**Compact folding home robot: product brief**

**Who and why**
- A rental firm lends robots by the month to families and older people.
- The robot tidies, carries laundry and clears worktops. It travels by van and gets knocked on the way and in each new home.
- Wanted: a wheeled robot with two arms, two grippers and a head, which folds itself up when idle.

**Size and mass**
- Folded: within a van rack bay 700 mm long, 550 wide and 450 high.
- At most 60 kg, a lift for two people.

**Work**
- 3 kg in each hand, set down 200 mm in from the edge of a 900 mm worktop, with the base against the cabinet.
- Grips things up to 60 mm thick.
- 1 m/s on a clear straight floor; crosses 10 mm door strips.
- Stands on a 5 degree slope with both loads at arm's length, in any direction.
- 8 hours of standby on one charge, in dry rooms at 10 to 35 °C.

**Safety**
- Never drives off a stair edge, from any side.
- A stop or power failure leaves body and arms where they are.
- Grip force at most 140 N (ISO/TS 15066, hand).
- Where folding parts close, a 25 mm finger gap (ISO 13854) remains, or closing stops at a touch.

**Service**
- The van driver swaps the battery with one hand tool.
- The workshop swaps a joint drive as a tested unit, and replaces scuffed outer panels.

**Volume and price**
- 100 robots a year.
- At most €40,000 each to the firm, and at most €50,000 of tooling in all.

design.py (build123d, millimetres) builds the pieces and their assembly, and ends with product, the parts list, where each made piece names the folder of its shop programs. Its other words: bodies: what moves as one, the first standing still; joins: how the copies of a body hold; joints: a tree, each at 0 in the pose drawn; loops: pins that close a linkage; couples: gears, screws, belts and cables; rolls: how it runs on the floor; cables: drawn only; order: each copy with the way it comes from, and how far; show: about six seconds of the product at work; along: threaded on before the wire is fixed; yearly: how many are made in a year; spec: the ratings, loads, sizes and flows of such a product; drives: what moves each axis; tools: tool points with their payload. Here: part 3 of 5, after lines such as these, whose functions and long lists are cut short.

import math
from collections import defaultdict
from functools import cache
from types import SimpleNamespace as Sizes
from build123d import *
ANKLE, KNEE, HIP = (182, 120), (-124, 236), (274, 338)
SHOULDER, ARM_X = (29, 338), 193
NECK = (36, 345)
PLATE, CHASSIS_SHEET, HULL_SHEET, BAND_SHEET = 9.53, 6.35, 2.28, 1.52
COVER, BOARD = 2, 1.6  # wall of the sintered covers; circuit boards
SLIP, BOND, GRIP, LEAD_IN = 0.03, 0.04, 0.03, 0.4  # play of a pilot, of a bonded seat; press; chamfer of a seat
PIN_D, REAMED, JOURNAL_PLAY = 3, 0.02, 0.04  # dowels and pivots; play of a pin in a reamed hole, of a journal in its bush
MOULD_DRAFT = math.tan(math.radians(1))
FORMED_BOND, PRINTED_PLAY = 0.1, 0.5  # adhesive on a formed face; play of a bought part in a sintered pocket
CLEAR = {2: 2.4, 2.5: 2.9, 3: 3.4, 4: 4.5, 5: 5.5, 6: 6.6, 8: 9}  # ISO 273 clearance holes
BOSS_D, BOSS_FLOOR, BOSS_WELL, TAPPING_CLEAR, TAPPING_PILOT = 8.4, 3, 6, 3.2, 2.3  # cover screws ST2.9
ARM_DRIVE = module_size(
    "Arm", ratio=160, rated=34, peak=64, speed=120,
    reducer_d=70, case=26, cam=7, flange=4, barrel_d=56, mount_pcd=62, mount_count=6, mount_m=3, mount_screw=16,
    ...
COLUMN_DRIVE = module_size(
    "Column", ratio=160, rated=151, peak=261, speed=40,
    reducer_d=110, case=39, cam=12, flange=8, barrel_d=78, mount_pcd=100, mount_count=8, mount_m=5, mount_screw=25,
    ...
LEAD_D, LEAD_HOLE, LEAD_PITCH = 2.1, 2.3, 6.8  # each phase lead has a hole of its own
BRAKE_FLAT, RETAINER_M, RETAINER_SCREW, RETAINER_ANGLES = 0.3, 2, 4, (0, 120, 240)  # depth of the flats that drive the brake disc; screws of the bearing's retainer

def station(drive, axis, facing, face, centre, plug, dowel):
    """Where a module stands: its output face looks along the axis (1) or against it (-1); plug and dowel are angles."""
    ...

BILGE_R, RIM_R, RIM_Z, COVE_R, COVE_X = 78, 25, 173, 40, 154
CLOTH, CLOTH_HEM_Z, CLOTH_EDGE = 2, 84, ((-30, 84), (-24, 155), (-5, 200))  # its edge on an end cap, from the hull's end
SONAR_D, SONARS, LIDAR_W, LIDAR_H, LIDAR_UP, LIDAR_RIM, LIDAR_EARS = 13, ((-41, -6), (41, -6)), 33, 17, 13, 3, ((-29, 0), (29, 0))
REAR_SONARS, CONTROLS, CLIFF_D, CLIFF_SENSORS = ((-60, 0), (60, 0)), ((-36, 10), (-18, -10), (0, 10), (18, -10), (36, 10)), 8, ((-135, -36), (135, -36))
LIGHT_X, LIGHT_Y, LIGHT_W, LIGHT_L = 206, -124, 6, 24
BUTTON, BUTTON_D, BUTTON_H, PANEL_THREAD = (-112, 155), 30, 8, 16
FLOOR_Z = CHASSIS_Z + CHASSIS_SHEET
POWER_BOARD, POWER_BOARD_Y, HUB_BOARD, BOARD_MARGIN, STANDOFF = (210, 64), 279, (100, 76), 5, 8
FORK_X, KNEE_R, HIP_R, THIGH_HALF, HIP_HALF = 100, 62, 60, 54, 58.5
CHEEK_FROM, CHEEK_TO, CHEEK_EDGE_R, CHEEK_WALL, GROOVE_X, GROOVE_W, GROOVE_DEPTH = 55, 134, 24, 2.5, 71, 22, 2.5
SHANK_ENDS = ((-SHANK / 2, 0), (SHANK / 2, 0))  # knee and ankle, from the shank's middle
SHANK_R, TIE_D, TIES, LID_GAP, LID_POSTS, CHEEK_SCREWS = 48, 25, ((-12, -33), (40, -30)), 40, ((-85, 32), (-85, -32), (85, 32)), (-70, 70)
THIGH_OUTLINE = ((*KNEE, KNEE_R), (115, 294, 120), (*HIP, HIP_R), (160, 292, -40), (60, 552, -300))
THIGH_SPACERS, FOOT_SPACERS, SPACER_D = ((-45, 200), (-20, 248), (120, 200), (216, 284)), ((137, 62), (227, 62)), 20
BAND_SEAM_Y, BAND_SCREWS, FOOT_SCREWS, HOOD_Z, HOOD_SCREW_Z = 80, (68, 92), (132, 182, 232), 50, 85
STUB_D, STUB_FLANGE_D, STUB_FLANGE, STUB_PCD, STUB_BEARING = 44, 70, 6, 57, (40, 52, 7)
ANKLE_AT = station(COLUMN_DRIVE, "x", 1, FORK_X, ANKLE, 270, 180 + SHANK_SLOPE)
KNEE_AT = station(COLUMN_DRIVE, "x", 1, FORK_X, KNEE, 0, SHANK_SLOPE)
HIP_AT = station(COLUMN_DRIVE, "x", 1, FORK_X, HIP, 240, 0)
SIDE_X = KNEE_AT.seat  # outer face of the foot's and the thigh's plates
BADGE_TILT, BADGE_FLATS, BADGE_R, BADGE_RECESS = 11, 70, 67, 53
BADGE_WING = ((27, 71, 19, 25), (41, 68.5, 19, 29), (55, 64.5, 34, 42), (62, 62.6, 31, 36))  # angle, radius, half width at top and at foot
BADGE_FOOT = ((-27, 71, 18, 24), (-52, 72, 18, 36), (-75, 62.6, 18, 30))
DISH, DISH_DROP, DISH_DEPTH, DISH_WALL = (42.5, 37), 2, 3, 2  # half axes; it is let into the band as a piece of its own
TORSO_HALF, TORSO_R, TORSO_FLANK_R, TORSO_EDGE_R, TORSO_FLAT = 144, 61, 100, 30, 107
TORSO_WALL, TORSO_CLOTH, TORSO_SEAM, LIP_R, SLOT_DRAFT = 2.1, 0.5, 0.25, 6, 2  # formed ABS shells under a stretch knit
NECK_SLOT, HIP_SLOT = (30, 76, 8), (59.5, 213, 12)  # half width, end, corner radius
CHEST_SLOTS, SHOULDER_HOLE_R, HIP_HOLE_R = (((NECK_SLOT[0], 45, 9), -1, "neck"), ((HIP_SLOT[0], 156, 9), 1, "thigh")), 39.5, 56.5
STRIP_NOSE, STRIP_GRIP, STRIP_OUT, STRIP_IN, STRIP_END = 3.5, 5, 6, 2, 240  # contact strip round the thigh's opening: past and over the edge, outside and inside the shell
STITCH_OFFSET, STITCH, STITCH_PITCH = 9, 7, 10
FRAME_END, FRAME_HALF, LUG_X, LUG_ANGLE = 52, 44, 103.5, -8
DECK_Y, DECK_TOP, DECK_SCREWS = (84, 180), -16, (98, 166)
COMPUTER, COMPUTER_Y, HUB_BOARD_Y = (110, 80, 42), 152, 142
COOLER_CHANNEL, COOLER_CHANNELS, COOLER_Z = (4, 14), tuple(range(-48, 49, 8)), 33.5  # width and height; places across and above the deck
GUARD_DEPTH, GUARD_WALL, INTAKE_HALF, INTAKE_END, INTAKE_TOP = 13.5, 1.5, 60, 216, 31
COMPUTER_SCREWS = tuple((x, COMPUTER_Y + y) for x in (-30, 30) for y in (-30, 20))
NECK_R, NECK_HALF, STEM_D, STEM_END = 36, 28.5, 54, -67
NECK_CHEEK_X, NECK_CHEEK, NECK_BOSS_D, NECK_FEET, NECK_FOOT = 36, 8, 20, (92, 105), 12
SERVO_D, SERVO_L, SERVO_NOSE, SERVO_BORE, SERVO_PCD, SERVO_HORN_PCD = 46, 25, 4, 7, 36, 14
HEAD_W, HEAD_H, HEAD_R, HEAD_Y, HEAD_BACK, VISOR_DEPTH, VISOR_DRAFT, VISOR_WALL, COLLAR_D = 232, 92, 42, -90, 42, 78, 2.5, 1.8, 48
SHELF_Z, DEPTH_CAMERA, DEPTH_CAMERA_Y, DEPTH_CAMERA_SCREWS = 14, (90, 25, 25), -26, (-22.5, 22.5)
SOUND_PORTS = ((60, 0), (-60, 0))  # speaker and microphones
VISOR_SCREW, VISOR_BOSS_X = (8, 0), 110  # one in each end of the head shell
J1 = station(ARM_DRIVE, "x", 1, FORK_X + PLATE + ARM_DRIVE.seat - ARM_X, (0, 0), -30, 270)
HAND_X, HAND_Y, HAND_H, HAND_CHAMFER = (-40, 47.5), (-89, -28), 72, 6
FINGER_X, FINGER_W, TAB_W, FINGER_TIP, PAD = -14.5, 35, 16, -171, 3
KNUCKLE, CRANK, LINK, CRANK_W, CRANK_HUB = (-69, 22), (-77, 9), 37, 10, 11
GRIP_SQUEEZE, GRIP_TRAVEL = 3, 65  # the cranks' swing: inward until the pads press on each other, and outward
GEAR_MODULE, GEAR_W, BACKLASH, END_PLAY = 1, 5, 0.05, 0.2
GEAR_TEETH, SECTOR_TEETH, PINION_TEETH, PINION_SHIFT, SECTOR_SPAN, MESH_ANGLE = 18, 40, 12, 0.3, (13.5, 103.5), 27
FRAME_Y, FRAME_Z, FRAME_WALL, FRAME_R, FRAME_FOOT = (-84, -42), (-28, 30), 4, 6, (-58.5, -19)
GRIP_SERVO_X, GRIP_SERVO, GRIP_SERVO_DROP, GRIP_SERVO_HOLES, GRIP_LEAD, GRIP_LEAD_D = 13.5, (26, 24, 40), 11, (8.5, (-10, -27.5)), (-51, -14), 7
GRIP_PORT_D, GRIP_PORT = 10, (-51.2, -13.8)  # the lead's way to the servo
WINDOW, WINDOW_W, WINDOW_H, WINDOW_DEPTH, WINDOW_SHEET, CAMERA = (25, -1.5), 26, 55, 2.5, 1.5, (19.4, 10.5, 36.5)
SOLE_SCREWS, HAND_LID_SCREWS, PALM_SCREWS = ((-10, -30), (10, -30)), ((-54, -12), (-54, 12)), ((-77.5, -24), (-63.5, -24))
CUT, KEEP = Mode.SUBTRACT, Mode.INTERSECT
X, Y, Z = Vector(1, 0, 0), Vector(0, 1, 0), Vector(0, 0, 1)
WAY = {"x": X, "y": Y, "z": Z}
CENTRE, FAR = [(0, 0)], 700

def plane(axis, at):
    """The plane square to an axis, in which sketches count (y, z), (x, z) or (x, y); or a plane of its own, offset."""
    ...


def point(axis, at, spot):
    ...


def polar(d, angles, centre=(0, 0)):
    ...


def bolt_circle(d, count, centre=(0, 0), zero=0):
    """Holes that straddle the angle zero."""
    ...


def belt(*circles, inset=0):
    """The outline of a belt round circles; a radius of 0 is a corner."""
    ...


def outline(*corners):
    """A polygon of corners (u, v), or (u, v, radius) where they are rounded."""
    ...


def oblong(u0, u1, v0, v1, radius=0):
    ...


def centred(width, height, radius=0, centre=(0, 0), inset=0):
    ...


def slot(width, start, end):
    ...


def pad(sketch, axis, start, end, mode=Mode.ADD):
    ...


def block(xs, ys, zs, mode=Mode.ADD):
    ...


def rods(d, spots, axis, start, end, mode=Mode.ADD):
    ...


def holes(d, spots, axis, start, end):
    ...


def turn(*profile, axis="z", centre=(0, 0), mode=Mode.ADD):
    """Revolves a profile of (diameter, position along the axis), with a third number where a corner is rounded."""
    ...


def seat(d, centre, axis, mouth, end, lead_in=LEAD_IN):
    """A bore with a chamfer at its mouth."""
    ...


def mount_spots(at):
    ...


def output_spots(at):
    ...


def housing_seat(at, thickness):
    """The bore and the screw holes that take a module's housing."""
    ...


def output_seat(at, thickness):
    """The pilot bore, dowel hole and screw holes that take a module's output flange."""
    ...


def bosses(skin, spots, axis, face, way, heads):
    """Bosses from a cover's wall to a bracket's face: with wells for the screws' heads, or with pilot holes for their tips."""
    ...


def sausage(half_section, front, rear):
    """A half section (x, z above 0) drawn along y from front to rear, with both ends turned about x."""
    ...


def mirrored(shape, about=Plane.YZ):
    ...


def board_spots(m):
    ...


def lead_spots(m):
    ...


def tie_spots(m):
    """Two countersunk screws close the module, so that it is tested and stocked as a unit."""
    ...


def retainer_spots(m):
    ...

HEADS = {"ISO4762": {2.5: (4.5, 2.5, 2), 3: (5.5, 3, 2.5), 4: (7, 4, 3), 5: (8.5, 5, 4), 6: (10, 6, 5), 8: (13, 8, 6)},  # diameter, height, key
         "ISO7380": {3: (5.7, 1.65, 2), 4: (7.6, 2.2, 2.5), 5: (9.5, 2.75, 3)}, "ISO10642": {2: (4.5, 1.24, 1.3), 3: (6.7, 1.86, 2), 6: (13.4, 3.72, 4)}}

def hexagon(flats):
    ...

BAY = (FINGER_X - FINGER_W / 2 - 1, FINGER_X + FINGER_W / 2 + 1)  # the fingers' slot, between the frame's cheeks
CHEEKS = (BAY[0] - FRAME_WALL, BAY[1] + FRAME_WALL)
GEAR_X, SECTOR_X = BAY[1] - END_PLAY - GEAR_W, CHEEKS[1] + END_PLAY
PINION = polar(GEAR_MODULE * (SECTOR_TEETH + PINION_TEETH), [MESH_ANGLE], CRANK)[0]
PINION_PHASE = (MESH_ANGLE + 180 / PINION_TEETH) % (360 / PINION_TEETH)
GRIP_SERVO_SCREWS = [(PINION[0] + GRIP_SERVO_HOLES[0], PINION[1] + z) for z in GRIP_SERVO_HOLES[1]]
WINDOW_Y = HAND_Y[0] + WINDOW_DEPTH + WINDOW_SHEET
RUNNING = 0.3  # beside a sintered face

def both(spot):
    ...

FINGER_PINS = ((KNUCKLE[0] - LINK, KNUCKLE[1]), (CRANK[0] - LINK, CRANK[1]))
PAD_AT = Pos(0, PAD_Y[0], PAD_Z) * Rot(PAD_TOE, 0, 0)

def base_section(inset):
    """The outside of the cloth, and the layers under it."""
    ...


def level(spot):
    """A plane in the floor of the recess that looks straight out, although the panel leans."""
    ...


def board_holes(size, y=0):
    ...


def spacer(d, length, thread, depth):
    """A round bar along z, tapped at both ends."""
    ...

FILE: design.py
@cache
def cliff_sensor():
    with BuildPart() as piece:
        pad(centred(16, 16, 2), "z", 0, -8)
        rods(CLIFF_D, CENTRE, "z", 0, 1.5)
    return piece.part


@cache
def panel_part(head_d, head, length, dome=0):
    """A switch or socket with a thread M16 x 1; its head stands on z = 0."""
    with BuildPart() as piece:
        turn((0, -length), (PANEL_THREAD - 2, -length), (PANEL_THREAD - 2, -12), (PANEL_THREAD, -12), (PANEL_THREAD, 0), (head_d, 0),
             (head_d, head - dome, 0.6 * (head - dome)), *[(head_d / 3, head, 3 * head)] * (dome > 0), (0, head))
    return piece.part


@cache
def panel_nut():
    with BuildPart() as piece:
        pad(hexagon(19), "z", 0, 3)
        holes(PANEL_THREAD, CENTRE, "z", 0, 3)
    return piece.part


@cache
def light_bar():
    """As it lies on the right rim, centred on y = 0."""
    with BuildPart() as piece:
        pad(centred(LIGHT_W, LIGHT_L, 1.8, (LIGHT_X, 0)), "z", RIM_Z + 10, RIM_Z + RIM_R + 0.3)
        pad(base_section(CLOTH), "y", -LIGHT_L, LIGHT_L, CUT)
    return piece.part


@cache
def sonar():
    with BuildPart() as piece:
        turn((0, -1), (SONAR_D, -1), (SONAR_D, -6), (16, -6), (16, -16), (0, -16))
    return piece.part


@cache
def lidar():
    """Its window lies level in the floor of the recess, z = 0."""
    with BuildPart() as piece:
        pad(centred(LIDAR_W, LIDAR_H, 7, inset=PRINTED_PLAY / 2), "z", -1, -6)
        pad(centred(46, 30, 3), "z", -6, -26)
        pad(slot(9, *LIDAR_EARS), "z", -10, -12.5)
        holes(TAPPING_CLEAR, LIDAR_EARS, "z", 0, -26)
    return piece.part


# ================================================================ column; a plate's side is 1 on the right, where the drives are, and -1 on the left
FOOT_OUTLINE = ((*ANKLE, KNEE_R), (ANKLE[0] - KNEE_R + 5, -20, 5), (ANKLE[0] + KNEE_R - 5, -20, 5))
UNDER_BAND = BAND_SHEET + 0.05
BAND_Z = KNEE[1] - KNEE_R


def side_plate(circles, stations, spacers, side):
    """A plate of foot or thigh: it takes the drives' housings on the right and the stubs on the left."""
    outer, inner = side * SIDE_X, side * (SIDE_X - PLATE)
    head_d = HEADS["ISO10642"][6][0]
    pad(belt(*circles, inset=UNDER_BAND), "x", inner, outer)
    for at in stations:
        if side > 0:
            housing_seat(at, PLATE)
        else:
            seat(STUB_D, at.centre, "x", outer, inner)
            holes(5, bolt_circle(STUB_PCD, 4, at.centre), "x", outer, inner)
    for spot in spacers:
        seat(CLEAR[6], spot, "x", outer, inner, (head_d - CLEAR[6]) / 2)


def foot_plate(side):
    middle = side * (SIDE_X - PLATE / 2)
    with BuildPart() as piece:
        side_plate(FOOT_OUTLINE, [ANKLE_AT], FOOT_SPACERS, side)
        split(bisect_by=Plane.XY.offset(FLOOR_Z))
        holes(5, [(middle, y) for y in FOOT_SCREWS], "z", FLOOR_Z, FLOOR_Z + 18)
        holes(3, [(middle, HOOD_SCREW_Z)], "y", ANKLE[0] + KNEE_R, ANKLE[0] + KNEE_R - 11)
    return piece.part


def thigh_plate(side):
    with BuildPart() as piece:
        side_plate(THIGH_OUTLINE, [KNEE_AT, HIP_AT], THIGH_SPACERS, side)
        holes(3, [(side * (SIDE_X - PLATE / 2), y) for y in BAND_SCREWS], "z", BAND_Z, BAND_Z + 11)
    return piece.part


@cache
def make_right_foot_plate():
    return foot_plate(1)


@cache
def make_left_foot_plate():
    return foot_plate(-1)


@cache
def make_right_thigh_plate():
    return thigh_plate(1)


@cache
def make_left_thigh_plate():
    return thigh_plate(-1)


def band(circles):
    pad(belt(*circles), "x", -THIGH_HALF, THIGH_HALF)
    pad(belt(*circles, inset=BAND_SHEET), "x", -THIGH_HALF, THIGH_HALF, CUT)


EDGE_X = (PLATE / 2 - SIDE_X, SIDE_X - PLATE / 2)
BADGE_AT = Pos(0, *KNEE) * Rot(-BADGE_TILT, 0, 0)


def oval(half_width, half_height, radius):
    with BuildSketch() as sketch:
        with Locations((0, -DISH_DROP)):
            Ellipse(half_width, half_height)
    return plane("y", -radius) * sketch.sketch


def dish_blank(grown):
    """An oval patch of the knee's round, with edges square to it."""
    with BuildPart() as patch:
        rods(2 * (KNEE_R + grown), CENTRE, "x", -THIGH_HALF, THIGH_HALF)
        extrude(oval(DISH[0] + grown, DISH[1] + grown, KNEE_R / 2), KNEE_R, mode=KEEP)
    with BuildPart() as blank:
        thicken(patch.faces().filter_by(GeomType.CYLINDER)[0], -DISH_DEPTH - DISH_WALL)
    return blank.part


def dish_hollow():
    with BuildPart() as scoop:
        loft([oval(DISH[0], DISH[1] + 7, KNEE_R + 1), oval(DISH[0] - 17, DISH[1] - 6, 45)])
        holes(2 * (KNEE_R - DISH_DEPTH), CENTRE, "x", -FAR, FAR)
    return scoop.part


@cache
def make_thigh_band():
    with BuildPart() as piece:
        band(THIGH_OUTLINE)
        add(BADGE_AT * dish_blank(FORMED_BOND), mode=CUT)
        block((-FAR, FAR), (BAND_SEAM_Y - 0.5, BAND_SEAM_Y + 0.5), (BAND_Z - 1, BAND_Z + 5), CUT)
        holes(CLEAR[3], [(x, y) for x in EDGE_X for y in BAND_SCREWS], "z", BAND_Z - 1, BAND_Z + 5)
    return piece.part


@cache
def make_foot_hood():
    with BuildPart() as piece:
        band(FOOT_OUTLINE)
        split(bisect_by=Plane.XY.offset(HOOD_Z))
        holes(CLEAR[3], [(x, HOOD_SCREW_Z) for x in EDGE_X], "y", ANKLE[0], FAR)
    return piece.part


@cache
def make_hip_ring():
    step, end = THIGH_HALF - SIDE_X + 0.1, HIP_HALF - SIDE_X
    inside = 2 * (HIP_R - UNDER_BAND) - 0.3
    with BuildPart() as piece:
        turn((COLUMN_DRIVE.reducer_d + 1, 0), (inside, 0), (inside, step), (2 * HIP_R, step), (2 * HIP_R, end, 1.5), (COLUMN_DRIVE.reducer_d + 1, end))
    return piece.part


@cache
def make_column_spacer():
    return spacer(SPACER_D, 2 * (SIDE_X - PLATE), 6, 16)


@cache
def make_tie_bar():
    return spacer(TIE_D, 2 * FORK_X, 8, 22)


def stub_profiles():
    """Outside and inside, from the pilot to the bearing's seat."""
    bore, _, width = STUB_BEARING
    shoulder, pilot = FORK_X - SIDE_X, STUB_D - SLIP
    outside = [(pilot - 0.8, -3), (pilot, -2.6), (pilot, 0), (STUB_FLANGE_D, 0), (STUB_FLANGE_D, STUB_FLANGE), (STUB_D, STUB_FLANGE),
               (STUB_D, shoulder), (bore, shoulder), (bore, shoulder + width + 0.5), (bore - 1, shoulder + width + 1)]
    return outside, [(32, -3), (32, shoulder + width + 1)]


@cache
def make_support_stub():
    outside, inside = stub_profiles()
    with BuildPart() as piece:
        turn(*outside, *inside[::-1])
        holes(CLEAR[5], bolt_circle(STUB_PCD, 4), "z", 0, STUB_FLANGE)
    return piece.part


def fork_seat(centre, dowel, side):
    """In a plate of shank or torso: a drive's output on the right, the stub's bearing on the left."""
    _, d, width = STUB_BEARING
    if side > 0:
        output_seat(station(COLUMN_DRIVE, "x", 1, FORK_X, centre, 0, dowel), PLATE)
    else:
        seat(d, centre, "x", -FORK_X, -FORK_X - width)
        holes(d - 4, [centre], "x", -FORK_X, -FORK_X - PLATE)

def shank_plate(side):
    """From the middle of the shank, which lies along y."""
    inner, outer = side * FORK_X, side * (FORK_X + PLATE)
    with BuildPart() as piece:
        pad(slot(2 * SHANK_R, *SHANK_ENDS), "x", inner, outer)
        pad(slot(36, (-85, 4), (85, 4)), "x", inner, outer, CUT)
        for end, dowel in zip(SHANK_ENDS, (0, 180)):
            fork_seat(end, dowel, side)
        holes(CLEAR[8], TIES, "x", inner, outer)
        holes(3, LID_POSTS, "x", inner, outer)
        holes(4, [((inner + outer) / 2, y) for y in CHEEK_SCREWS], "z", -SHANK_R, 12 - SHANK_R)
    return piece.part


@cache
def make_right_shank_plate():
    return shank_plate(1)


@cache
def make_left_shank_plate():
    return shank_plate(-1)


CHEEK_HOLES = [(FORK_X + PLATE / 2, y) for y in CHEEK_SCREWS]


@cache
def cheek_blank():
    """As moulded: a waist outside, a drafted room inside, and four channels by which it slides over the shank's plate."""
    (knee, _), (ankle, _), before, after = *SHANK_ENDS, GROOVE_X - GROOVE_W / 2, GROOVE_X + GROOVE_W / 2
    floor, waist = CHEEK_TO - CHEEK_WALL, KNEE_R - GROOVE_DEPTH - 1.3
    outside = outline((CHEEK_FROM, 0), (CHEEK_TO, 0), (CHEEK_TO, KNEE_R, CHEEK_EDGE_R), (after, KNEE_R, 25), (GROOVE_X, KNEE_R - GROOVE_DEPTH - 0.6, 22), (before, KNEE_R, 12), (CHEEK_FROM, KNEE_R))
    inside = outline((CHEEK_FROM, 0), (floor, 0), (floor, waist - 0.6, CHEEK_EDGE_R - 4), (GROOVE_X - 4, waist, 10), (before, KNEE_R - COVER - 0.1), (CHEEK_FROM, KNEE_R - COVER))
    with BuildPart() as channels:
        for y in CHEEK_SCREWS:
            for grown, mode in ((0, Mode.ADD), (-CHEEK_WALL, CUT)):
                sections = []
                for x in (FORK_X - 2, CHEEK_TO):
                    draft = MOULD_DRAFT * (x - FORK_X - PLATE) * (-1 if grown else 1) + grown
                    sections.append(plane("x", x) * oblong(y - 8 - draft, y + 8 + draft, draft - SHANK_R, -KNEE_R))
                loft(sections, mode=mode)
        mirror(about=Plane.XY)
        add(sausage(inside, knee, ankle), mode=KEEP)
    with BuildPart() as piece:
        add(sausage(outside, knee, ankle))
        add(sausage(inside, knee, ankle), mode=CUT)
        add(channels.part)
    return piece.part


@cache
def make_shank_cheek():
    with BuildPart() as piece:
        add(cheek_blank())
        holes(CLEAR[4], CHEEK_HOLES, "z", 1 - SHANK_R, -SHANK_R - 4)
        holes(8.2, CHEEK_HOLES, "z", -SHANK_R - 4, -KNEE_R)
    return piece.part


@cache
def make_shank_lid():
    with BuildPart() as piece:
        pad(slot(2 * (KNEE_R - COVER) - 1.6, *SHANK_ENDS), "x", 0, BAND_SHEET)
        holes(COLUMN_DRIVE.reducer_d + 1, SHANK_ENDS, "x", 0, BAND_SHEET)
        holes(TIE_D + 1, TIES, "x", 0, BAND_SHEET)
        holes(CLEAR[3], LID_POSTS, "x", 0, BAND_SHEET)
    return piece.part


@cache
def make_badge_dish():
    with BuildPart() as piece:
        add(dish_blank(0))
        add(dish_hollow(), mode=CUT)
    return piece.part


@cache
def make_badge():
    """About the knee's axis, looking along -y."""
    def octagon(flats, radius):
        with BuildSketch(plane("y", -radius)) as sketch:
            RegularPolygon(flats / 2, 8, major_radius=False, rotation=22.5)
        return sketch.sketch

    def facet(angle, radius, top, foot):
        return Plane.XY.rotated((-angle, 0, 0)) * outline((-foot, 4 - KNEE_R), (foot, 4 - KNEE_R), (top, -radius), (-top, -radius))

    with BuildPart() as bed:
        rods(2 * KNEE_R + BOND, CENTRE, "x", -FAR, FAR)
        add(dish_hollow(), mode=CUT)
    with BuildPart() as piece:
        loft([octagon(BADGE_FLATS + 3, 45), octagon(BADGE_FLATS, BADGE_R - 3), octagon(BADGE_FLATS - 7, BADGE_R)], ruled=True)
        for rows in (BADGE_WING, BADGE_FOOT):
            loft([facet(*row) for row in rows], ruled=True)
        loft([octagon(BADGE_RECESS + 2, BADGE_R + 1), octagon(BADGE_RECESS - 3, BADGE_R - 1.5)], mode=CUT)
        add(bed.part, mode=CUT)
    return piece.part


# ================================================================ torso, from the height of the shoulders
TORSO_ENDS = (SHOULDER[0], HIP[0])
NECK_SPOT = (NECK[0], NECK[1] - SHOULDER[1])
DECK_MIDDLE = DECK_TOP - PLATE / 2
ARM_DOWEL = polar(ARM_DRIVE.mount_pcd, [J1.plug], (SHOULDER[0], 0))


@cache
def torso_skin(inset):
    flank, edge = (TORSO_HALF - TORSO_FLANK_R, 0, TORSO_FLANK_R), (TORSO_FLAT, TORSO_R - TORSO_EDGE_R, TORSO_EDGE_R)
    with BuildSketch() as half:
        add(belt(flank, edge, (-edge[0], *edge[1:]), (-flank[0], *flank[1:]), (-edge[0], -edge[1], edge[2]), (edge[0], -edge[1], edge[2]), inset=inset))
        split(bisect_by=Plane.XZ, keep=Keep.BOTTOM)
    return sausage(half.sketch, *TORSO_ENDS)


def slot_outline(size, way, grown):
    half, end, radius = size
    return oblong(-half - grown, half + grown, end - way * grown, end + way * 250, radius + grown)


@cache
def back_skin(inset):
    """With the slots for neck and hip, whose lips roll inward."""
    spread = (TORSO_R + 5) * math.tan(math.radians(SLOT_DRAFT))
    with BuildPart() as skin:
        add(torso_skin(inset))
        for size, way in ((NECK_SLOT, -1), (HIP_SLOT, 1)):
            loft([plane("z", up * (TORSO_R + 5)) * slot_outline(size, way, inset + up * spread) for up in (-1, 1)], ruled=True, mode=CUT)
            fillet(skin.edges(Select.NEW), LIP_R - inset)
    return skin.part


def lug_screws():
    """Where each of the shells' screws meets the cloth, and the way its head looks."""
    ways = [Vector(0, way * math.cos(math.radians(LUG_ANGLE)), math.sin(math.radians(LUG_ANGLE))) for way in (-1, 1)]
    return [(Vector(LUG_X, y, 0) + way * TORSO_R, way) for y, way in zip(TORSO_ENDS, ways)]


THIGH_RELIEF, NECK_RELIEF_D = 32, NECK_BOSS_D + 5
# The cloth's notches for hip, thigh and neck are punched round: diameter, centre, and half the width of their slot
CLOTH_NOTCHES = ((2 * HIP_HOLE_R + 2, (HIP[0], 0), HIP_SLOT[0]), (2 * THIGH_RELIEF + 8, (HIP_SLOT[1], 0), HIP_SLOT[0]), (NECK_RELIEF_D + 4, NECK_SPOT, NECK_SLOT[0]))


def back_layer(outside, inside):
    add(back_skin(outside))
    add(back_skin(inside), mode=CUT)
    split(bisect_by=Plane.XY.offset(TORSO_SEAM))
    for side in (-1, 1):
        holes(2 * SHOULDER_HOLE_R, [(SHOULDER[0], 0)], "x", side * FORK_X, side * FAR)


@cache
def make_back_shell():
    """Its notches leave room for the shoulders, the hip's drive, the thigh and the neck's bosses."""
    with BuildPart() as piece:
        back_layer(0, TORSO_WALL)
        block((-HIP_SLOT[0] - 10, HIP_SLOT[0] + 10), (HIP_SLOT[1] - 10, HIP[0]), (0, THIGH_RELIEF), CUT)
        holes(2 * HIP_HOLE_R, [(HIP[0], 0)], "x", -HIP_SLOT[0] - 10, HIP_SLOT[0] + 10)
        pad(neck_relief(), "x", -NECK_SLOT[0] - 10, NECK_SLOT[0] + 10, CUT)
    return piece.part


@cache
def make_back_cloth():
    with BuildPart() as piece:
        back_layer(-TORSO_CLOTH, 0)
        for d, centre, half in CLOTH_NOTCHES:
            holes(d, [centre], "x", -half - 10, half + 10)
    return piece.part


def neck_relief():
    return slot(NECK_RELIEF_D, NECK_SPOT, (NECK_SPOT[0], -NECK_RELIEF_D))


def chest_layer(outside, inside, xs, slots=()):
    with BuildPart() as piece:
        add(torso_skin(outside))
        add(torso_skin(inside), mode=CUT)
        block(xs, (-FAR, FAR), (-FAR, -TORSO_SEAM), KEEP)
        for size, way, _ in slots:
            pad(slot_outline(size, way, 0), "z", -FAR, 0, CUT)
        holes(2 * SHOULDER_HOLE_R, [(SHOULDER[0], 0)], "x", FORK_X, FAR)
        for spot, way in lug_screws():
            holes(CLEAR[3], CENTRE, Plane(spot, z_dir=way), 1, -5)
    return piece.part


@cache
def make_right_chest_shell():
    return chest_layer(0, TORSO_WALL, (TORSO_SEAM, FAR), CHEST_SLOTS)


@cache
def make_left_chest_shell():
    return mirrored(make_right_chest_shell())


@cache
def make_right_chest_cloth():
    return chest_layer(-TORSO_CLOTH, 0, (HIP_SLOT[0], FAR))


@cache
def make_left_chest_cloth():
    return mirrored(make_right_chest_cloth())


@cache
def make_right_chest_panel():
    """The flat-cut cloth beside the flank's, from the neck to the thigh's opening."""
    (neck, _, _), (thigh, _, _) = CHEST_SLOTS
    with BuildPart() as piece:
        for radius, mode in ((TORSO_R + TORSO_CLOTH, Mode.ADD), (TORSO_R, CUT)):
            pad(belt(*[(y, 0, radius) for y in TORSO_ENDS]), "x", TORSO_SEAM, HIP_SLOT[0] - TORSO_SEAM, mode)
        block((-FAR, FAR), (-FAR, thigh[1]), (-FAR, -TORSO_SEAM), KEEP)
        pad(slot_outline(neck, -1, 0), "z", -FAR, 0, CUT)
    return piece.part


@cache
def make_left_chest_panel():
    return mirrored(make_right_chest_panel())


@cache
def stitching(size, way, side=0):
    """The top stitch round a slot, or down one side of it: dashes, and the finer thread that sinks between them."""
    axis_y, line = TORSO_ENDS[way > 0], slot_outline(size, way, STITCH_OFFSET).wire()
    start, radius = line.param_at_point((0, size[1] - way * STITCH_OFFSET, 0)), TORSO_R + TORSO_CLOTH + 0.4

    def on_cloth(run):
        flat = line.position_at((start + run / line.length) % 1)
        angle = max(way * (flat.Y - axis_y), 0) / TORSO_R
        return Vector(flat.X, axis_y + way * radius * math.sin(angle) if angle else flat.Y, radius * math.cos(angle))

    count = int((size[0] + abs(size[1] - axis_y) + 1.4 * TORSO_R) // STITCH_PITCH)
    marks = [on_cloth(k * STITCH_PITCH + end * STITCH / 2) for k in range(-count, count + 1) for end in (-1, 1)]
    if side:
        marks = [mark for a, b in zip(marks[::2], marks[1::2]) if min(side * a.X, side * b.X) > size[0] + STITCH_OFFSET / 2 for mark in (a, b)]
    with BuildPart() as piece:
        for k, (a, b) in enumerate(zip(marks, marks[1:])):
            rods(0.3 if k % 2 else 1, CENTRE, Plane(a, z_dir=b - a), -0.3 * (k % 2), (b - a).length + 0.3 * (k % 2))
    return piece.part


@cache
def make_shell_lug():
    """Bonded inside the back shell, about the shoulder's axis; it hangs down behind the chest shell."""
    _, way = lug_screws()[0]
    with BuildPart() as piece:
        rods(2 * (TORSO_R - TORSO_WALL - FORMED_BOND), CENTRE, "x", -3.5, 3.5)
        pad(oblong(-FAR, -FRAME_END, -14, 22), "x", -4, 4, KEEP)
        holes(CLEAR[3], CENTRE, Plane(way * TORSO_R, z_dir=way), 0, -12)
    return piece.part


def torso_plate(side):
    inner, outer = side * FORK_X, side * (FORK_X + PLATE)
    front, rear = SHOULDER[0] - FRAME_END, HIP[0] + FRAME_END
    with BuildPart() as piece:
        pad(outline((front, -FRAME_HALF, 31), (85, -FRAME_HALF, 20), (105, -33, 20), (195, -33, 20), (215, -FRAME_HALF, 20), (rear, -FRAME_HALF, 31),
                    (rear, FRAME_HALF, 31), (front, FRAME_HALF, 31)), "x", inner, outer)
        pad(oblong(80, 215, -6, 28, 12), "x", inner, outer, CUT)
        housing_seat(station(ARM_DRIVE, "x", side, side * (J1.face + ARM_X), (SHOULDER[0], 0), J1.plug, 0), PLATE)
        holes(PIN_D + REAMED, ARM_DOWEL, "x", inner, outer)
        fork_seat((HIP[0], 0), HIP_AT.dowel, side)
        holes(CLEAR[5], [(y, DECK_MIDDLE) for y in DECK_SCREWS], "x", inner, outer)
        for spot, way in lug_screws():
            holes(3, CENTRE, Plane((side * spot.X, spot.Y, spot.Z), z_dir=way), 0, -19)
    return piece.part


@cache
def make_right_torso_plate():
    return torso_plate(1)


@cache
def make_left_torso_plate():
    return torso_plate(-1)


NECK_CHEEK_SCREWS = [(side * (NECK_CHEEK_X + NECK_CHEEK / 2), y) for side in (-1, 1) for y in NECK_FEET]


@cache
def make_torso_deck():
    bottom = DECK_TOP - PLATE
    with BuildPart() as piece:
        pad(oblong(-FORK_X, FORK_X, *DECK_Y), "z", bottom, DECK_TOP)
        for side in (-1, 1):
            pad(oblong(side * 58, side * 88, DECK_SCREWS[0] + 12, DECK_SCREWS[1] - 12, 8), "z", bottom, DECK_TOP, CUT)
            holes(5, [(y, DECK_MIDDLE) for y in DECK_SCREWS], "x", side * FORK_X, side * (FORK_X - 15))
        holes(CLEAR[4], COMPUTER_SCREWS, "z", bottom, DECK_TOP)
        holes(4, NECK_CHEEK_SCREWS, "z", bottom, DECK_TOP)
        holes(3, board_holes(HUB_BOARD, HUB_BOARD_Y), "z", bottom, DECK_TOP)
    return piece.part


@cache
def make_hub_guard():
    """From the hub board's parts side. It covers the board, walls the thigh's opening off from the torso's inside, and leads fresh air from there to the cooler alone.."""
    half, front, rear = HUB_BOARD[0] / 2 + PRINTED_PLAY, -HUB_BOARD[1] / 2, HUB_BOARD[1] / 2 + PRINTED_PLAY
    face, deck = DECK_TOP - PLATE - STANDOFF - BOARD, DECK_TOP - 1.5
    skirt, mouth, end = (y - HUB_BOARD_Y for y in (CHEST_SLOTS[1][0][1] - GUARD_WALL, COMPUTER_Y + COMPUTER[1] / 2 + RUNNING, INTAKE_END))
    hem, knee, top = (z - face for z in (TORSO_WALL + STRIP_IN + 1 - TORSO_R, deck, INTAKE_TOP))

    def intake(inset):
        floor, slope = GUARD_WALL - GUARD_DEPTH - inset, knee - 0.4 * inset
        return outline((skirt + inset, hem), (skirt + inset, floor), (rear + inset, floor), (rear + inset, slope - mouth + rear), (mouth + inset, slope), (mouth + inset, top - inset), (end, top - inset), (end, hem))

    with BuildPart() as piece:
        pad(oblong(-half - GUARD_WALL, half + GUARD_WALL, front, rear + GUARD_WALL), "z", -GUARD_DEPTH, BOARD + STANDOFF - PRINTED_PLAY)
        pad(oblong(-half, half, -FAR, rear, 1.5), "z", GUARD_WALL - GUARD_DEPTH, FAR, CUT)
        block((-FAR, FAR), (-FAR, rear - 9), (GUARD_WALL - GUARD_DEPTH, FAR), CUT)
        pad(intake(0), "x", -INTAKE_HALF - GUARD_WALL, INTAKE_HALF + GUARD_WALL)
        pad(intake(GUARD_WALL), "x", -INTAKE_HALF, INTAKE_HALF, CUT)
        pad(cooler_channels(DECK_TOP - face), "y", mouth, mouth + GUARD_WALL, CUT)
        rods(7, board_holes(HUB_BOARD), "z", -GUARD_DEPTH, 0)
        holes(CLEAR[3], board_holes(HUB_BOARD), "z", -GUARD_DEPTH, 0)
    return piece.part


def cooler_channels(deck):
    with BuildSketch() as sketch:
        with Locations(*[(x, deck + COOLER_Z) for x in COOLER_CHANNELS]):
            Rectangle(*COOLER_CHANNEL)
    return sketch.sketch


@cache
def computer():
    """Its cooler is a shrouded duct from the rear face to the front one; the fan inside is not drawn."""
    width, length, height = COMPUTER
    with BuildPart() as piece:
        pad(centred(width, length, 2, (0, COMPUTER_Y)), "z", 0, height)
        pad(cooler_channels(0), "y", COMPUTER_Y - length, COMPUTER_Y + length, CUT)
        holes(4, COMPUTER_SCREWS, "z", 0, 9)
    return piece.part


@cache
def contact_strip(side):
    """A soft switching profile on the chest's edge, along one half of the thigh's opening."""
    (opening, way, _), outside, inside = CHEST_SLOTS[1], -TORSO_R - TORSO_CLOTH, TORSO_WALL - TORSO_R
    with BuildPart() as piece:
        pad(slot_outline(opening, way, STRIP_GRIP), "z", outside - STRIP_OUT, inside + STRIP_IN)
        pad(slot_outline(opening, way, -STRIP_NOSE), "z", -FAR, 0, CUT)
        block((-FAR, FAR), (0, STRIP_END), (-FAR, 0), KEEP)
        fillet(piece.faces().sort_by(Axis.Z)[0].edges(), 3)
        block((-FAR, FAR), (-FAR, FAR), (outside, inside), CUT)
        with BuildPart():
            pad(slot_outline(opening, way, 0), "z", outside, inside)
            pad(slot_outline(opening, way, -STRIP_NOSE), "z", outside, inside, CUT)
        block((side * TORSO_SEAM, side * FAR), (0, STRIP_END), (-FAR, 0), KEEP)
    return piece.part


# ================================================================ neck, from its pitch axis, and head, from the visor's rim
HORN_ANGLES = (0, 120, 240)
SERVO_FACE = NECK_HALF - 2.5  # front of the pitch servo's case
NECK_BEARING = (20, 23.8, 32, 7)  # 6804
NECK_CABLE_BORE, NECK_GROMMET, HORN_GROMMET, HORN_FLOOR, HORN_WASHER_D = 9, 22, 8, 7, 26


def neck_cheek(side):
    """It stands on the deck."""
    inner, outer = side * NECK_CHEEK_X, side * (NECK_CHEEK_X + NECK_CHEEK)
    foot, (near, far) = DECK_TOP - NECK_SPOT[1], (NECK_FEET[0] - NECK[0] - 8, NECK_FEET[1] - NECK[0] + 5)
    with BuildPart() as piece:
        pad(belt((0, 0, 15), (near, foot, 0), (far, foot, 0), (far, foot + NECK_FOOT, 0), (near + 3.5, foot + NECK_FOOT + 6, -6)), "x", inner, outer)
        if side > 0:
            rods(NECK_BOSS_D, CENTRE, "x", inner, SERVO_FACE + SERVO_NOSE)
            holes(CLEAR[2.5], polar(SERVO_HORN_PCD, HORN_ANGLES), "x", 0, outer)
        else:
            rods(NECK_BOSS_D + 3, CENTRE, "x", inner, -NECK_HALF)
            rods(NECK_BOSS_D, CENTRE, "x", -NECK_HALF, NECK_BEARING[3] - NECK_HALF)
        holes(SERVO_BORE if side > 0 else NECK_CABLE_BORE, CENTRE, "x", 0, outer)
        holes(CLEAR[4], [((inner + outer) / 2, y - NECK[0]) for y in NECK_FEET], "z", foot, foot + NECK_FOOT)
    return piece.part


@cache
def make_right_neck_cheek():
    return neck_cheek(1)


@cache
def make_left_neck_cheek():
    return neck_cheek(-1)


STEM_FACE = STEM_END + SERVO_NOSE  # front of the turn servo's case
SERVO_SIDE_SCREWS, NECK_LID_ANGLES = (7, 19), (0, 110, 250)
NECK_LID_SCREWS = polar(2 * NECK_R - 15, NECK_LID_ANGLES)


@cache
def make_neck_link():
    with BuildPart() as piece:
        turn((0, -NECK_HALF), (2 * NECK_R, -NECK_HALF, 1), (2 * NECK_R, NECK_HALF, 1), (0, NECK_HALF), axis="x")
        turn((0, 0), (STEM_D, 0), (STEM_D, STEM_END, 1), (0, STEM_END), axis="y")
        holes(2 * NECK_R - 5, CENTRE, "x", -NECK_HALF, SERVO_FACE)
        rods(BOSS_D + 3, polar(2 * NECK_R - 13, NECK_LID_ANGLES), "x", 5 - NECK_HALF, 17 - NECK_HALF)
        holes(TAPPING_PILOT, NECK_LID_SCREWS, "x", 5 - NECK_HALF, 15 - NECK_HALF)
        seat(SERVO_D + PRINTED_PLAY, (0, 0), "y", STEM_END, STEM_FACE + SERVO_L)
        holes(SERVO_D - 8, CENTRE, "y", STEM_END, -20)
        holes(NECK_BOSS_D + 4, CENTRE, "x", 0, NECK_HALF)
        holes(CLEAR[3], polar(SERVO_PCD, HORN_ANGLES), "x", 0, NECK_HALF)
        holes(6.2, polar(SERVO_PCD, HORN_ANGLES), "x", NECK_HALF - 0.8, NECK_HALF)
        holes(CLEAR[3], [(0, STEM_FACE + y) for y in SERVO_SIDE_SCREWS], "z", -SERVO_D / 2 + 1, -STEM_D)
        holes(6.2, [(0, STEM_FACE + y) for y in SERVO_SIDE_SCREWS], "z", 2 - STEM_D / 2, -STEM_D)
    return piece.part


def neck_lid_profiles():
    """Outside and inside, from the outer face inward."""
    (d, width), rim = NECK_BEARING[2:], 2 * NECK_R - 5 - PRINTED_PLAY
    return [(rim, 0), (rim, 5), (d + 6, 5), (d + 6, width + 2)], [(d + 2 * LEAD_IN, 0), (d, LEAD_IN), (d, width), (d - 3, width), (d - 3, width + 2)]


@cache
def make_neck_lid():
    """It carries the pitch axis's bearing."""
    outside, inside = neck_lid_profiles()
    with BuildPart() as piece:
        turn(*outside, *inside[::-1])
        for spot in NECK_LID_SCREWS:
            seat(TAPPING_CLEAR, spot, "z", 0, 5, 1.15)
    return piece.part


@cache
def make_horn_washer():
    """It spreads the force of the horn's screws over the head shell."""
    with BuildPart() as piece:
        rods(HORN_WASHER_D, CENTRE, "z", 0, BAND_SHEET)
        holes(SERVO_BORE, CENTRE, "z", 0, BAND_SHEET)
        holes(CLEAR[2.5], polar(SERVO_HORN_PCD, HORN_ANGLES), "z", 0, BAND_SHEET)
    return piece.part


@cache
def neck_servo():
    """Its case lies below z = 0; the tapped holes in its side look along x."""
    with BuildPart() as piece:
        turn((NECK_BOSS_D + 2.2, 0), (SERVO_D, 0), (SERVO_D, -SERVO_L), (SERVO_BORE, -SERVO_L), (SERVO_BORE, -5.1), (NECK_BOSS_D + 2.2, -5.1))
        holes(3, polar(SERVO_PCD, [a + 60 for a in HORN_ANGLES]), "z", 0, -6)
        holes(3, [(0, -depth) for depth in SERVO_SIDE_SCREWS], "x", SERVO_D / 2, SERVO_D / 2 - 6)
    return piece.part


@cache
def neck_servo_horn():
    with BuildPart() as piece:
        turn((SERVO_BORE, -5), (NECK_BOSS_D + 2, -5), (NECK_BOSS_D + 2, SERVO_NOSE), (SERVO_BORE, SERVO_NOSE))
        holes(2.5, polar(SERVO_HORN_PCD, [a + 60 for a in HORN_ANGLES]), "z", SERVO_NOSE, -4)
    return piece.part


@cache
def visor_skin(inset, past=0):
    spread = math.tan(math.radians(VISOR_DRAFT))
    with BuildPart() as skin:
        loft([plane("y", y) * centred(HEAD_W, HEAD_H, HEAD_R, inset=inset - y * spread) for y in (past, inset - VISOR_DEPTH)], ruled=True)
        fillet(skin.faces().sort_by(Axis.Y)[0].edges(), HEAD_R - 4 - inset)
    return skin.part


@cache
def make_visor():
    with BuildPart() as piece:
        add(visor_skin(0, -FORMED_BOND))
        add(visor_skin(VISOR_WALL, 1), mode=CUT)
    return piece.part


@cache
def make_visor_lug():
    """Bonded inside the visor's right end, it reaches into the head shell and takes a screw there."""
    inner, outer = VISOR_BOSS_X - 9, VISOR_BOSS_X - FORMED_BOND
    with BuildPart() as piece:
        block((inner, HEAD_W / 2), (-22, -6), (-10, 10))
        add(visor_skin(VISOR_WALL + FORMED_BOND), mode=KEEP)
        pad(outline((inner, -6), (outer, -6), (outer, VISOR_SCREW[0] + 4), (outer - 1, VISOR_SCREW[0] + 6), (inner, VISOR_SCREW[0] + 6)), "z", -5, 5)
        holes(TAPPING_PILOT, [VISOR_SCREW], "x", inner, outer)
    return piece.part


@cache
def head_skin(inset):
    with BuildPart() as skin:
        pad(centred(HEAD_W, HEAD_H, HEAD_R, inset=inset), "y", 0, HEAD_BACK - inset)
        fillet(skin.faces().sort_by(Axis.Y)[-1].edges(), HEAD_R - 2 - inset)
    return skin.part


HORN_Y = NECK[0] + STEM_END - HEAD_Y  # the turn servo's horn, from the visor's rim


@cache
def make_head_shell():
    """With the collar that takes the neck, a lip for the visor and a shelf for the cameras."""
    with BuildPart() as piece:
        add(head_skin(0))
        turn((0, 30), (COLLAR_D, 30), (COLLAR_D, HORN_Y - 1), (NECK_BOSS_D + 2, HORN_Y - 1), (NECK_BOSS_D + 2, HORN_Y), (0, HORN_Y), axis="y")
        add(head_skin(COVER), mode=CUT)
        holes(COLLAR_D - 6, CENTRE, "y", 0, HORN_Y - HORN_FLOOR)
        pad(centred(HEAD_W, HEAD_H, HEAD_R, inset=COVER / 2), "y", 0, 2)
        pad(centred(HEAD_W, HEAD_H, HEAD_R, inset=VISOR_WALL + PRINTED_PLAY), "y", -5, 2)
        pad(centred(HEAD_W, HEAD_H, HEAD_R, inset=VISOR_WALL + PRINTED_PLAY + COVER), "y", -5, 2, CUT)
        block((-48, 48), (-45, 1), (SHELF_Z, SHELF_Z + 3))
        with BuildPart():
            block((-48, 48), (0, HEAD_BACK), (SHELF_Z, SHELF_Z + 3))
            rods(24, SOUND_PORTS, "y", HEAD_BACK - 12, HEAD_BACK)
            add(head_skin(COVER / 2), mode=KEEP)
        for side in (-1, 1):
            bosses(head_skin, [VISOR_SCREW], "x", side * VISOR_BOSS_X, side, heads=True)
        holes(20 + PRINTED_PLAY, SOUND_PORTS, "y", 0, HEAD_BACK - 4)
        for port in SOUND_PORTS:
            holes(4.5, [port, *bolt_circle(12, 6, port)], "y", 0, FAR)
        holes(SERVO_BORE, CENTRE, "y", 0, FAR)
        holes(CLEAR[2.5], polar(SERVO_HORN_PCD, [a + 90 for a in HORN_ANGLES]), "y", 0, FAR)
        holes(CLEAR[3], [(x, DEPTH_CAMERA_Y) for x in DEPTH_CAMERA_SCREWS], "z", SHELF_Z, SHELF_Z + 3)
    return piece.part


@cache
def depth_camera():
    """It hangs below z = 0 and looks down, which is forward when the robot stands."""
    width, length, height = DEPTH_CAMERA
    with BuildPart() as piece:
        pad(centred(width, length, 10), "z", 0, -height)
        holes(3, [(x, 0) for x in DEPTH_CAMERA_SCREWS], "z", 0, -6)
        holes(10, [(-30, 0), (0, 0), (30, 0)], "z", -height, 0.5 - height)
    return piece.part


@cache
def puck(d, height):
    with BuildPart() as piece:
        rods(d, CENTRE, "z", 0, height)
    return piece.part


# ================================================================ places, bodies, joints, cables and the order of assembly
PLACES, BODIES = defaultdict(list), defaultdict(list, base=[])
JOINS, JOINTS, COUPLES, LOOPS, MOTORS, TOOLS, CABLES, WHEELS = [], [], [], [], [], [], [], []
SIDES = {1: "right", -1: "left"}
# A joint's "after" is a pose in which it has its whole range. Elsewhere it has the part that the controller allows, as the ankle has until knee and hip open, and the knee until the ankle has lifted it
STANDING = {"ankle": 56, "knee": 131, "hip": 161}
TRUNK_D, ARM_CABLE_D, WRIST_CABLE_D, NECK_CABLE_D = 6, 4, 3, 2.5


def xyz(vector):
    return [round(value, 4) for value in Vector(vector)]


def pointing(origin, way, x_dir=None):
    return Plane(origin, x_dir=x_dir, z_dir=way).location


def put(piece, at, body):
    PLACES[piece].append(at)
    BODIES[body].append(f"{piece}-{len(PLACES[piece])}")
    return BODIES[body][-1]


class Frame:
    """An origin on the right side, or its mirror image on the left."""

    def __init__(self, origin=(0, 0, 0), side=1):
        self.origin, self.side = Vector(origin), side

    def way(self, vector):
        return Vector(self.side * Vector(vector).X, Vector(vector).Y, Vector(vector).Z)

    def at(self, *spot):
        return self.way(self.origin + Vector(*spot))

    def spots(self, axis, level, spots):
        return [self.at(point(axis, level, spot)) for spot in spots]

    def moved(self, *by):
        return Frame(self.origin + Vector(*by), self.side)

    def place(self, symmetric_in="x", about=0):
        """On the left, a piece that is symmetric in y or in z is turned over."""
        over = {"x": Location(), "y": Rot(0, 0, 180), "z": Pos(0, 0, 2 * about) * Rot(0, 180, 0)}[symmetric_in]
        return Pos(self.at(0, 0, 0)) * (over if self.side < 0 else Location())


class Stage:
    """What is built up as one group, step by step."""

    def __init__(self, name):
        self.name, self.steps = name, []

    def take(self, copies, way=None, travel=150, **how):
        self.steps.append({"put": copies, **({} if way is None else {"from": xyz(way), "travel": travel}), **how})
        return copies

    def add(self, piece, at, body, way=None, travel=150, **how):
        return self.take([put(piece, at, body)], way, travel, **how)[0]

    def fasten(self, piece, spots, body, way, travel=150, **how):
        return self.take([put(piece, pointing(spot, way), body) for spot in spots], None if how else way, travel, **how)

    def mount(self, stage, way, travel=250):
        self.steps.append({"group": stage.name, "steps": stage.steps})
        self.take(["@" + stage.name], way, travel)


def hinge(name, on, moves, at, axis, span=None, **more):
    JOINTS.append({"name": name, "type": "hinge", "on": on, "moves": moves, "at": xyz(at), "axis": xyz(axis), **({"range": list(span)} if span else {}), **more})


def cable(d, *stops):
    """A cable through (body, point) stops; each corner is an arc of three diameters."""
    radius, points = 3 * d + 0.2, [Vector(spot) for _, spot in stops]
    ways = [(b - a).normalized() for a, b in zip(points, points[1:])]
    through = [(stops[0][0], points[0], ways[0])]
    for (body, _), corner, before, after in zip(stops[1:], points[1:], ways, ways[1:]):
        half = math.radians(before.get_angle(after)) / 2
        middle = corner + (after - before).normalized() * radius * (1 / math.cos(half) - 1)
        through += [(body, corner - before * radius * math.tan(half), before), (body, middle, (before + after).normalized()), (body, corner + after * radius * math.tan(half), after)]
    through.append((stops[-1][0], points[-1], ways[-1]))
    CABLES.append({"d": d, "finish": "black rubber", "through": [[body, xyz(spot), xyz(way)] for body, spot, way in through]})


def run(body, frame, *spots):
    return [(body, frame.at(spot)) for spot in spots]


def cap_screw(d, length):
    return f"Cap screw M{d}x{length}"


def joint_module(name, at, frame, parent, child, axis, span, turned_round=False, **more):
    """Builds a module and its joints. Turned round, its output is fast to the parent and its housing to the child."""
    m, size, spindle = at.drive, at.drive.name, name + " rotor"
    fixed, turning = (child, parent) if turned_round else (parent, child)
    origin, out = frame.at(point(at.axis, at.face, at.centre)), frame.way(WAY[at.axis] * at.facing)
    here, flange = (pointing(origin, out, frame.way(point(at.axis, 0, polar(2, [angle])[0]))) for angle in (at.plug, at.dowel))

    def spot(x, y, depth):
        return (here * Pos(x, y, -depth)).position

    def bearing(depth):
        seated = here * Pos(0, 0, -depth - m.bearing_w)
        return [put(f"{size} bearing outer ring", seated, fixed), put(f"{size} bearing inner ring", seated, spindle)]

    stage, shaft_stage, shield_stage = Stage(name + " module"), Stage(name + " shaft"), Stage(name + " shield")
    shell = stage.add(f"{size} motor housing", here, fixed)
    stage.add(f"{size} wave washer", here * Pos(0, 0, -m.wall_from - m.bearing_w - 0.8), fixed, out, 80)
    stage.take(bearing(m.wall_from), out, 80)
    winding = stage.add(f"{size} stator", here, fixed, out, 80)
    shaft = shaft_stage.add(f"{size} rotor shaft", here, spindle)
    magnets = shaft_stage.add(f"{size} rotor", here, spindle, out, 80)
    stage.mount(shaft_stage, out, 100)
    shield_stage.add(f"{size} end shield", here, fixed)
    shield_stage.take(bearing(m.fixed_from), out, 30)
    shield_stage.add(f"{size} bearing retainer", here * Pos(0, 0, -m.fixed_from), fixed, out, 30)
    shield_stage.fasten(f"Countersunk screw M{RETAINER_M}x{RETAINER_SCREW}", [spot(*xy, m.fixed_from - BAND_SHEET) for xy in retainer_spots(m)], fixed, out, 30)
    stage.mount(shield_stage, out, 60)
    cam = stage.add(f"{size} wave generator", here, spindle, out, 40)  # pressed on while the shaft's rear end stands on the anvil
    stage.add(f"{size} O-ring", here * Pos(0, 0, -m.case - 0.4 * m.cord), fixed, out, 40)
    _, output = stage.take([put(f"{size} reducer case", here, fixed), put(f"{size} reducer output", flange, turning)], out, 60)
    stage.fasten(f"Countersunk screw M{m.tie_m}x{m.tie_screw}", [spot(*xy, m.seat) for xy in tie_spots(m)], fixed, -out, 80)
    _, lining = stage.take([put(f"{size} brake", here, fixed), put(f"{size} brake disc", here, spindle)], -out, 50)  # by hand, so that no force passes through the balls
    motor_ring = stage.add(f"{size} motor encoder ring", here, spindle, -out, 30)
    tube = stage.add(f"{size} wire tube", flange, turning, -out, 130)
    bush = stage.add(f"{size} tube bush", here, spindle, -out, 30)
    output_ring = stage.add(f"{size} output encoder ring", flange, turning, -out, 30)
    stage.add(f"{size} driver", here * Pos(0, 0, -m.board) * Rot(180, 0, 0), fixed, -out, 30)
    stage.fasten(cap_screw(m.board_m, m.board_screw), [spot(*xy, m.board + BOARD) for xy in board_spots(m)], fixed, -out, 50)
    JOINS.extend([[winding, shell, "glue"], [magnets, shaft, "glue"], [cam, shaft, "press"], [lining, shaft, "glue"],
                  [motor_ring, shaft, "glue"], [bush, shaft, "press"], [tube, output, "glue"], [output_ring, tube, "glue"]])
    axis = frame.way(axis) * frame.side
    hinge(name, parent, child, origin, axis, span, **more)
    hinge(spindle, fixed, spindle, origin, axis)
    COUPLES.append({"follows": spindle, "drive": name, "ratio": m.ratio if turned_round else -m.ratio, "between": [cam, output], "unit": True})
    MOTORS.append({"joint": name, "by": [winding, magnets], "rated": m.rated, "peak": m.peak, "speed": m.speed, "brake": True})
    for xy in lead_spots(m):  # phases
        cable(LEAD_D, *[(fixed, spot(*xy, depth)) for depth in (m.seat + m.winding, m.board)])
    cable(1.5, *[(fixed, spot(*polar(m.board_pcd, [150])[0], depth)) for depth in (m.brake_end, m.board)])  # brake coil
    level = m.board + BOARD + m.plug_h

    def seat_in(frame_stage, thickness, length=m.mount_screw):
        frame_stage.mount(stage, out, 150)
        frame_stage.fasten(cap_screw(m.mount_m, length), seat_screws(thickness), fixed, -out, 250)

    def seat_screws(thickness):
        return frame.spots(at.axis, at.seat - at.facing * thickness, mount_spots(at))

    def screw_output(frame_stage, thickness, lined=None, length=m.output_screw):
        """Lined is the bracket whose bore takes a grommet."""
        frame_stage.fasten(cap_screw(m.output_m, length), frame.spots(at.axis, at.face + at.facing * thickness, output_spots(at)), turning, out)
        if lined:
            JOINS.append([frame_stage.add(f"{size} grommet", here * Pos(0, 0, thickness), turning, out, 20), lined, "glue"])

    return Sizes(stage=stage, out=out, seat_in=seat_in, seat_screws=seat_screws, screw_output=screw_output,
                 inner_plug=[(fixed, spot(-m.plug_r, 0, level)), (fixed, spot(0, 0, level))], outer_plug=lambda beyond=-4: (fixed, spot(m.board_d / 2 + beyond, 0, level)))


def cover_pair(stage, frame, body, place, far, near, spots, axis, face):
    """Two covers, drawn together over a bracket by screws from the hidden side."""
    way = frame.way(-WAY[axis])
    stage.add(far, place, body, -way)
    stage.add(near, place, body, way)
    stage.fasten("Cover screw", frame.spots(axis, face - BOSS_FLOOR, spots), body, way)

def gripper(frame, hand):
    """The servo's pinion turns a sector on the upper axle, and two equal gears pass the turn on to the lower one."""
    name, across, ratio = SIDES[frame.side], frame.way(X), SECTOR_TEETH / PINION_TEETH
    stage, pinion = Stage(name + " gripper"), name + " pinion"
    cheeks = stage.add(f"{name.title()} finger frame", frame.place(), hand)
    for piece, spots, x, way in (("Axle bush", both(CRANK), BAY[1], across), ("Pinion bush", [PINION], BAY[1], across), ("Axle tip bush", both(CRANK), BAY[0], -across)):
        JOINS.extend([stage.add(piece, pointing(spot, way), hand, way, 30), cheeks, "press"] for spot in frame.spots("x", x, spots))
    JOINS.append([stage.add("Frame grommet", pointing(frame.at(GRIP_SERVO_X, *GRIP_PORT), across), hand, across, 30), cheeks, "glue"])
    JOINS.append([stage.add("Foot grommet", pointing(frame.at(0, GRIP_LEAD[0], FRAME_Z[0]), -Z), hand, -Z, 30), cheeks, "glue"])
    gears, axles = {}, {}
    for up, which in ((1, "upper"), (-1, "lower")):
        crank, knuckle, finger = (f"{name} {which} {part}" for part in ("crank", "knuckle", "finger"))
        centre, root, outer, inner = (frame.at(FINGER_X, y, up * z) for y, z in (CRANK, KNUCKLE, *FINGER_PINS))
        over, linkage = Rot(0, 90 - 90 * up, 0), Stage(finger)
        gears[up] = stage.add("Finger gear", pointing(frame.at(GEAR_X, CRANK[0], up * CRANK[1]), across, Y if up > 0 else Z), crank, up * Z)
        tip = linkage.add("Finger", Pos(frame.at(FINGER_X, 0, 0)) * over, finger)
        JOINS.append([linkage.add("Finger pad", Pos(frame.at(FINGER_X, 0, 0)) * over * PAD_AT, finger, -up * Z), tip, "glue"])
        lever = linkage.add("Finger crank", pointing(centre, X, Y), crank, Y)
        JOINS.append([linkage.add("Finger pin", pointing(inner - X * FINGER_W / 2, X), finger, X), tip, "press"])
        link = linkage.add("Knuckle", Pos(root) * over, knuckle, Y)
        JOINS.append([linkage.add("Finger pin", pointing(outer - X * FINGER_W / 2, X), knuckle, X), link, "press"])
        stage.mount(linkage, up * Z, 100)
        axles[up] = stage.add("Finger axle", pointing(frame.at(0, CRANK[0], up * CRANK[1]), across, Y), crank, across)
        JOINS.extend([piece, axles[up], "glue"] for piece in (lever, gears[up]))
        JOINS.append([stage.add("Knuckle pin", pointing(frame.at(CHEEKS[0], KNUCKLE[0], up * KNUCKLE[1]), across), hand, -across), cheeks, "glue"])
        hinge(crank, hand, crank, centre, X)
        hinge(knuckle, hand, knuckle, root, X)
        hinge(finger, crank, finger, inner, X)
        LOOPS.append({"between": [finger, knuckle], "at": xyz(outer), "axis": xyz(X)})
    upper, lower, servo_stage = name + " upper crank", name + " lower crank", Stage(name + " grip servo")
    sector = stage.add("Finger sector", pointing(frame.at(SECTOR_X + GEAR_W * (frame.side < 0), *CRANK), X, Y), upper, across)
    phase = point("x", 0, polar(2, [PINION_PHASE])[0])
    servo = servo_stage.take([put("Gripper servo", frame.moved(GRIP_SERVO_X, *PINION).place("y"), hand), put("Gripper servo horn", pointing(frame.at(GRIP_SERVO_X, *PINION), across, phase), pinion)])
    driving = servo_stage.add("Finger pinion", pointing(frame.at(SECTOR_X, *PINION), across, phase), pinion, -across)
    JOINS.extend([[sector, axles[1], "glue"], [driving, servo[1], "glue"]])
    stage.mount(servo_stage, across, 100)
    stage.fasten(cap_screw(2.5, 35), frame.spots("x", GRIP_SERVO_X + GRIP_SERVO[0], GRIP_SERVO_SCREWS), hand, across)
    hinge(name + " grip", hand, pinion, frame.at(SECTOR_X, *PINION), X, [round(swing * ratio) for swing in (-GRIP_SQUEEZE, GRIP_TRAVEL)], after=STANDING)
    MOTORS.append({"joint": name + " grip", "by": servo, "rated": 1.2, "peak": 1.2, "speed": 180})  # 54 N at each pad with the fingers shut, 128 N fully open
    COUPLES.extend([{"follows": upper, "drive": name + " grip", "ratio": -1 / ratio, "between": [sector, driving]}, {"follows": lower, "drive": upper, "ratio": -1, "between": [gears[-1], gears[1]]}])
    palm = stage.add(f"{name.title()} palm", frame.place(), hand, across)
    stage.fasten("Button screw M3x6", frame.spots("x", CHEEKS[1] + COVER, PALM_SCREWS), hand, across)
    stage.add("Palm lid", frame.place("z"), hand, -across)
    stage.fasten("Countersunk screw M3x6", frame.spots("x", HAND_X[0], HAND_LID_SCREWS), hand, -across)
    stage.add("Small depth camera", Pos(frame.at(point("y", WINDOW_Y + 0.05, WINDOW))), hand, -Y)
    JOINS.append([stage.add("Camera window", pointing(frame.at(point("y", WINDOW_Y - WINDOW_SHEET / 2, WINDOW)), -frame.side * Y, across), hand, -Y), palm, "glue"])
    cable(2, *run(hand, frame, *[(WINDOW[0], y, GRIP_LEAD[1]) for y in (WINDOW_Y + CAMERA[1], PINION[0] - 7)]))
    TOOLS.append({"on": palm, "at": xyz(frame.at(FINGER_X, FINGER_TIP + 20, 0)), "payload_kg": 3})
    return stage
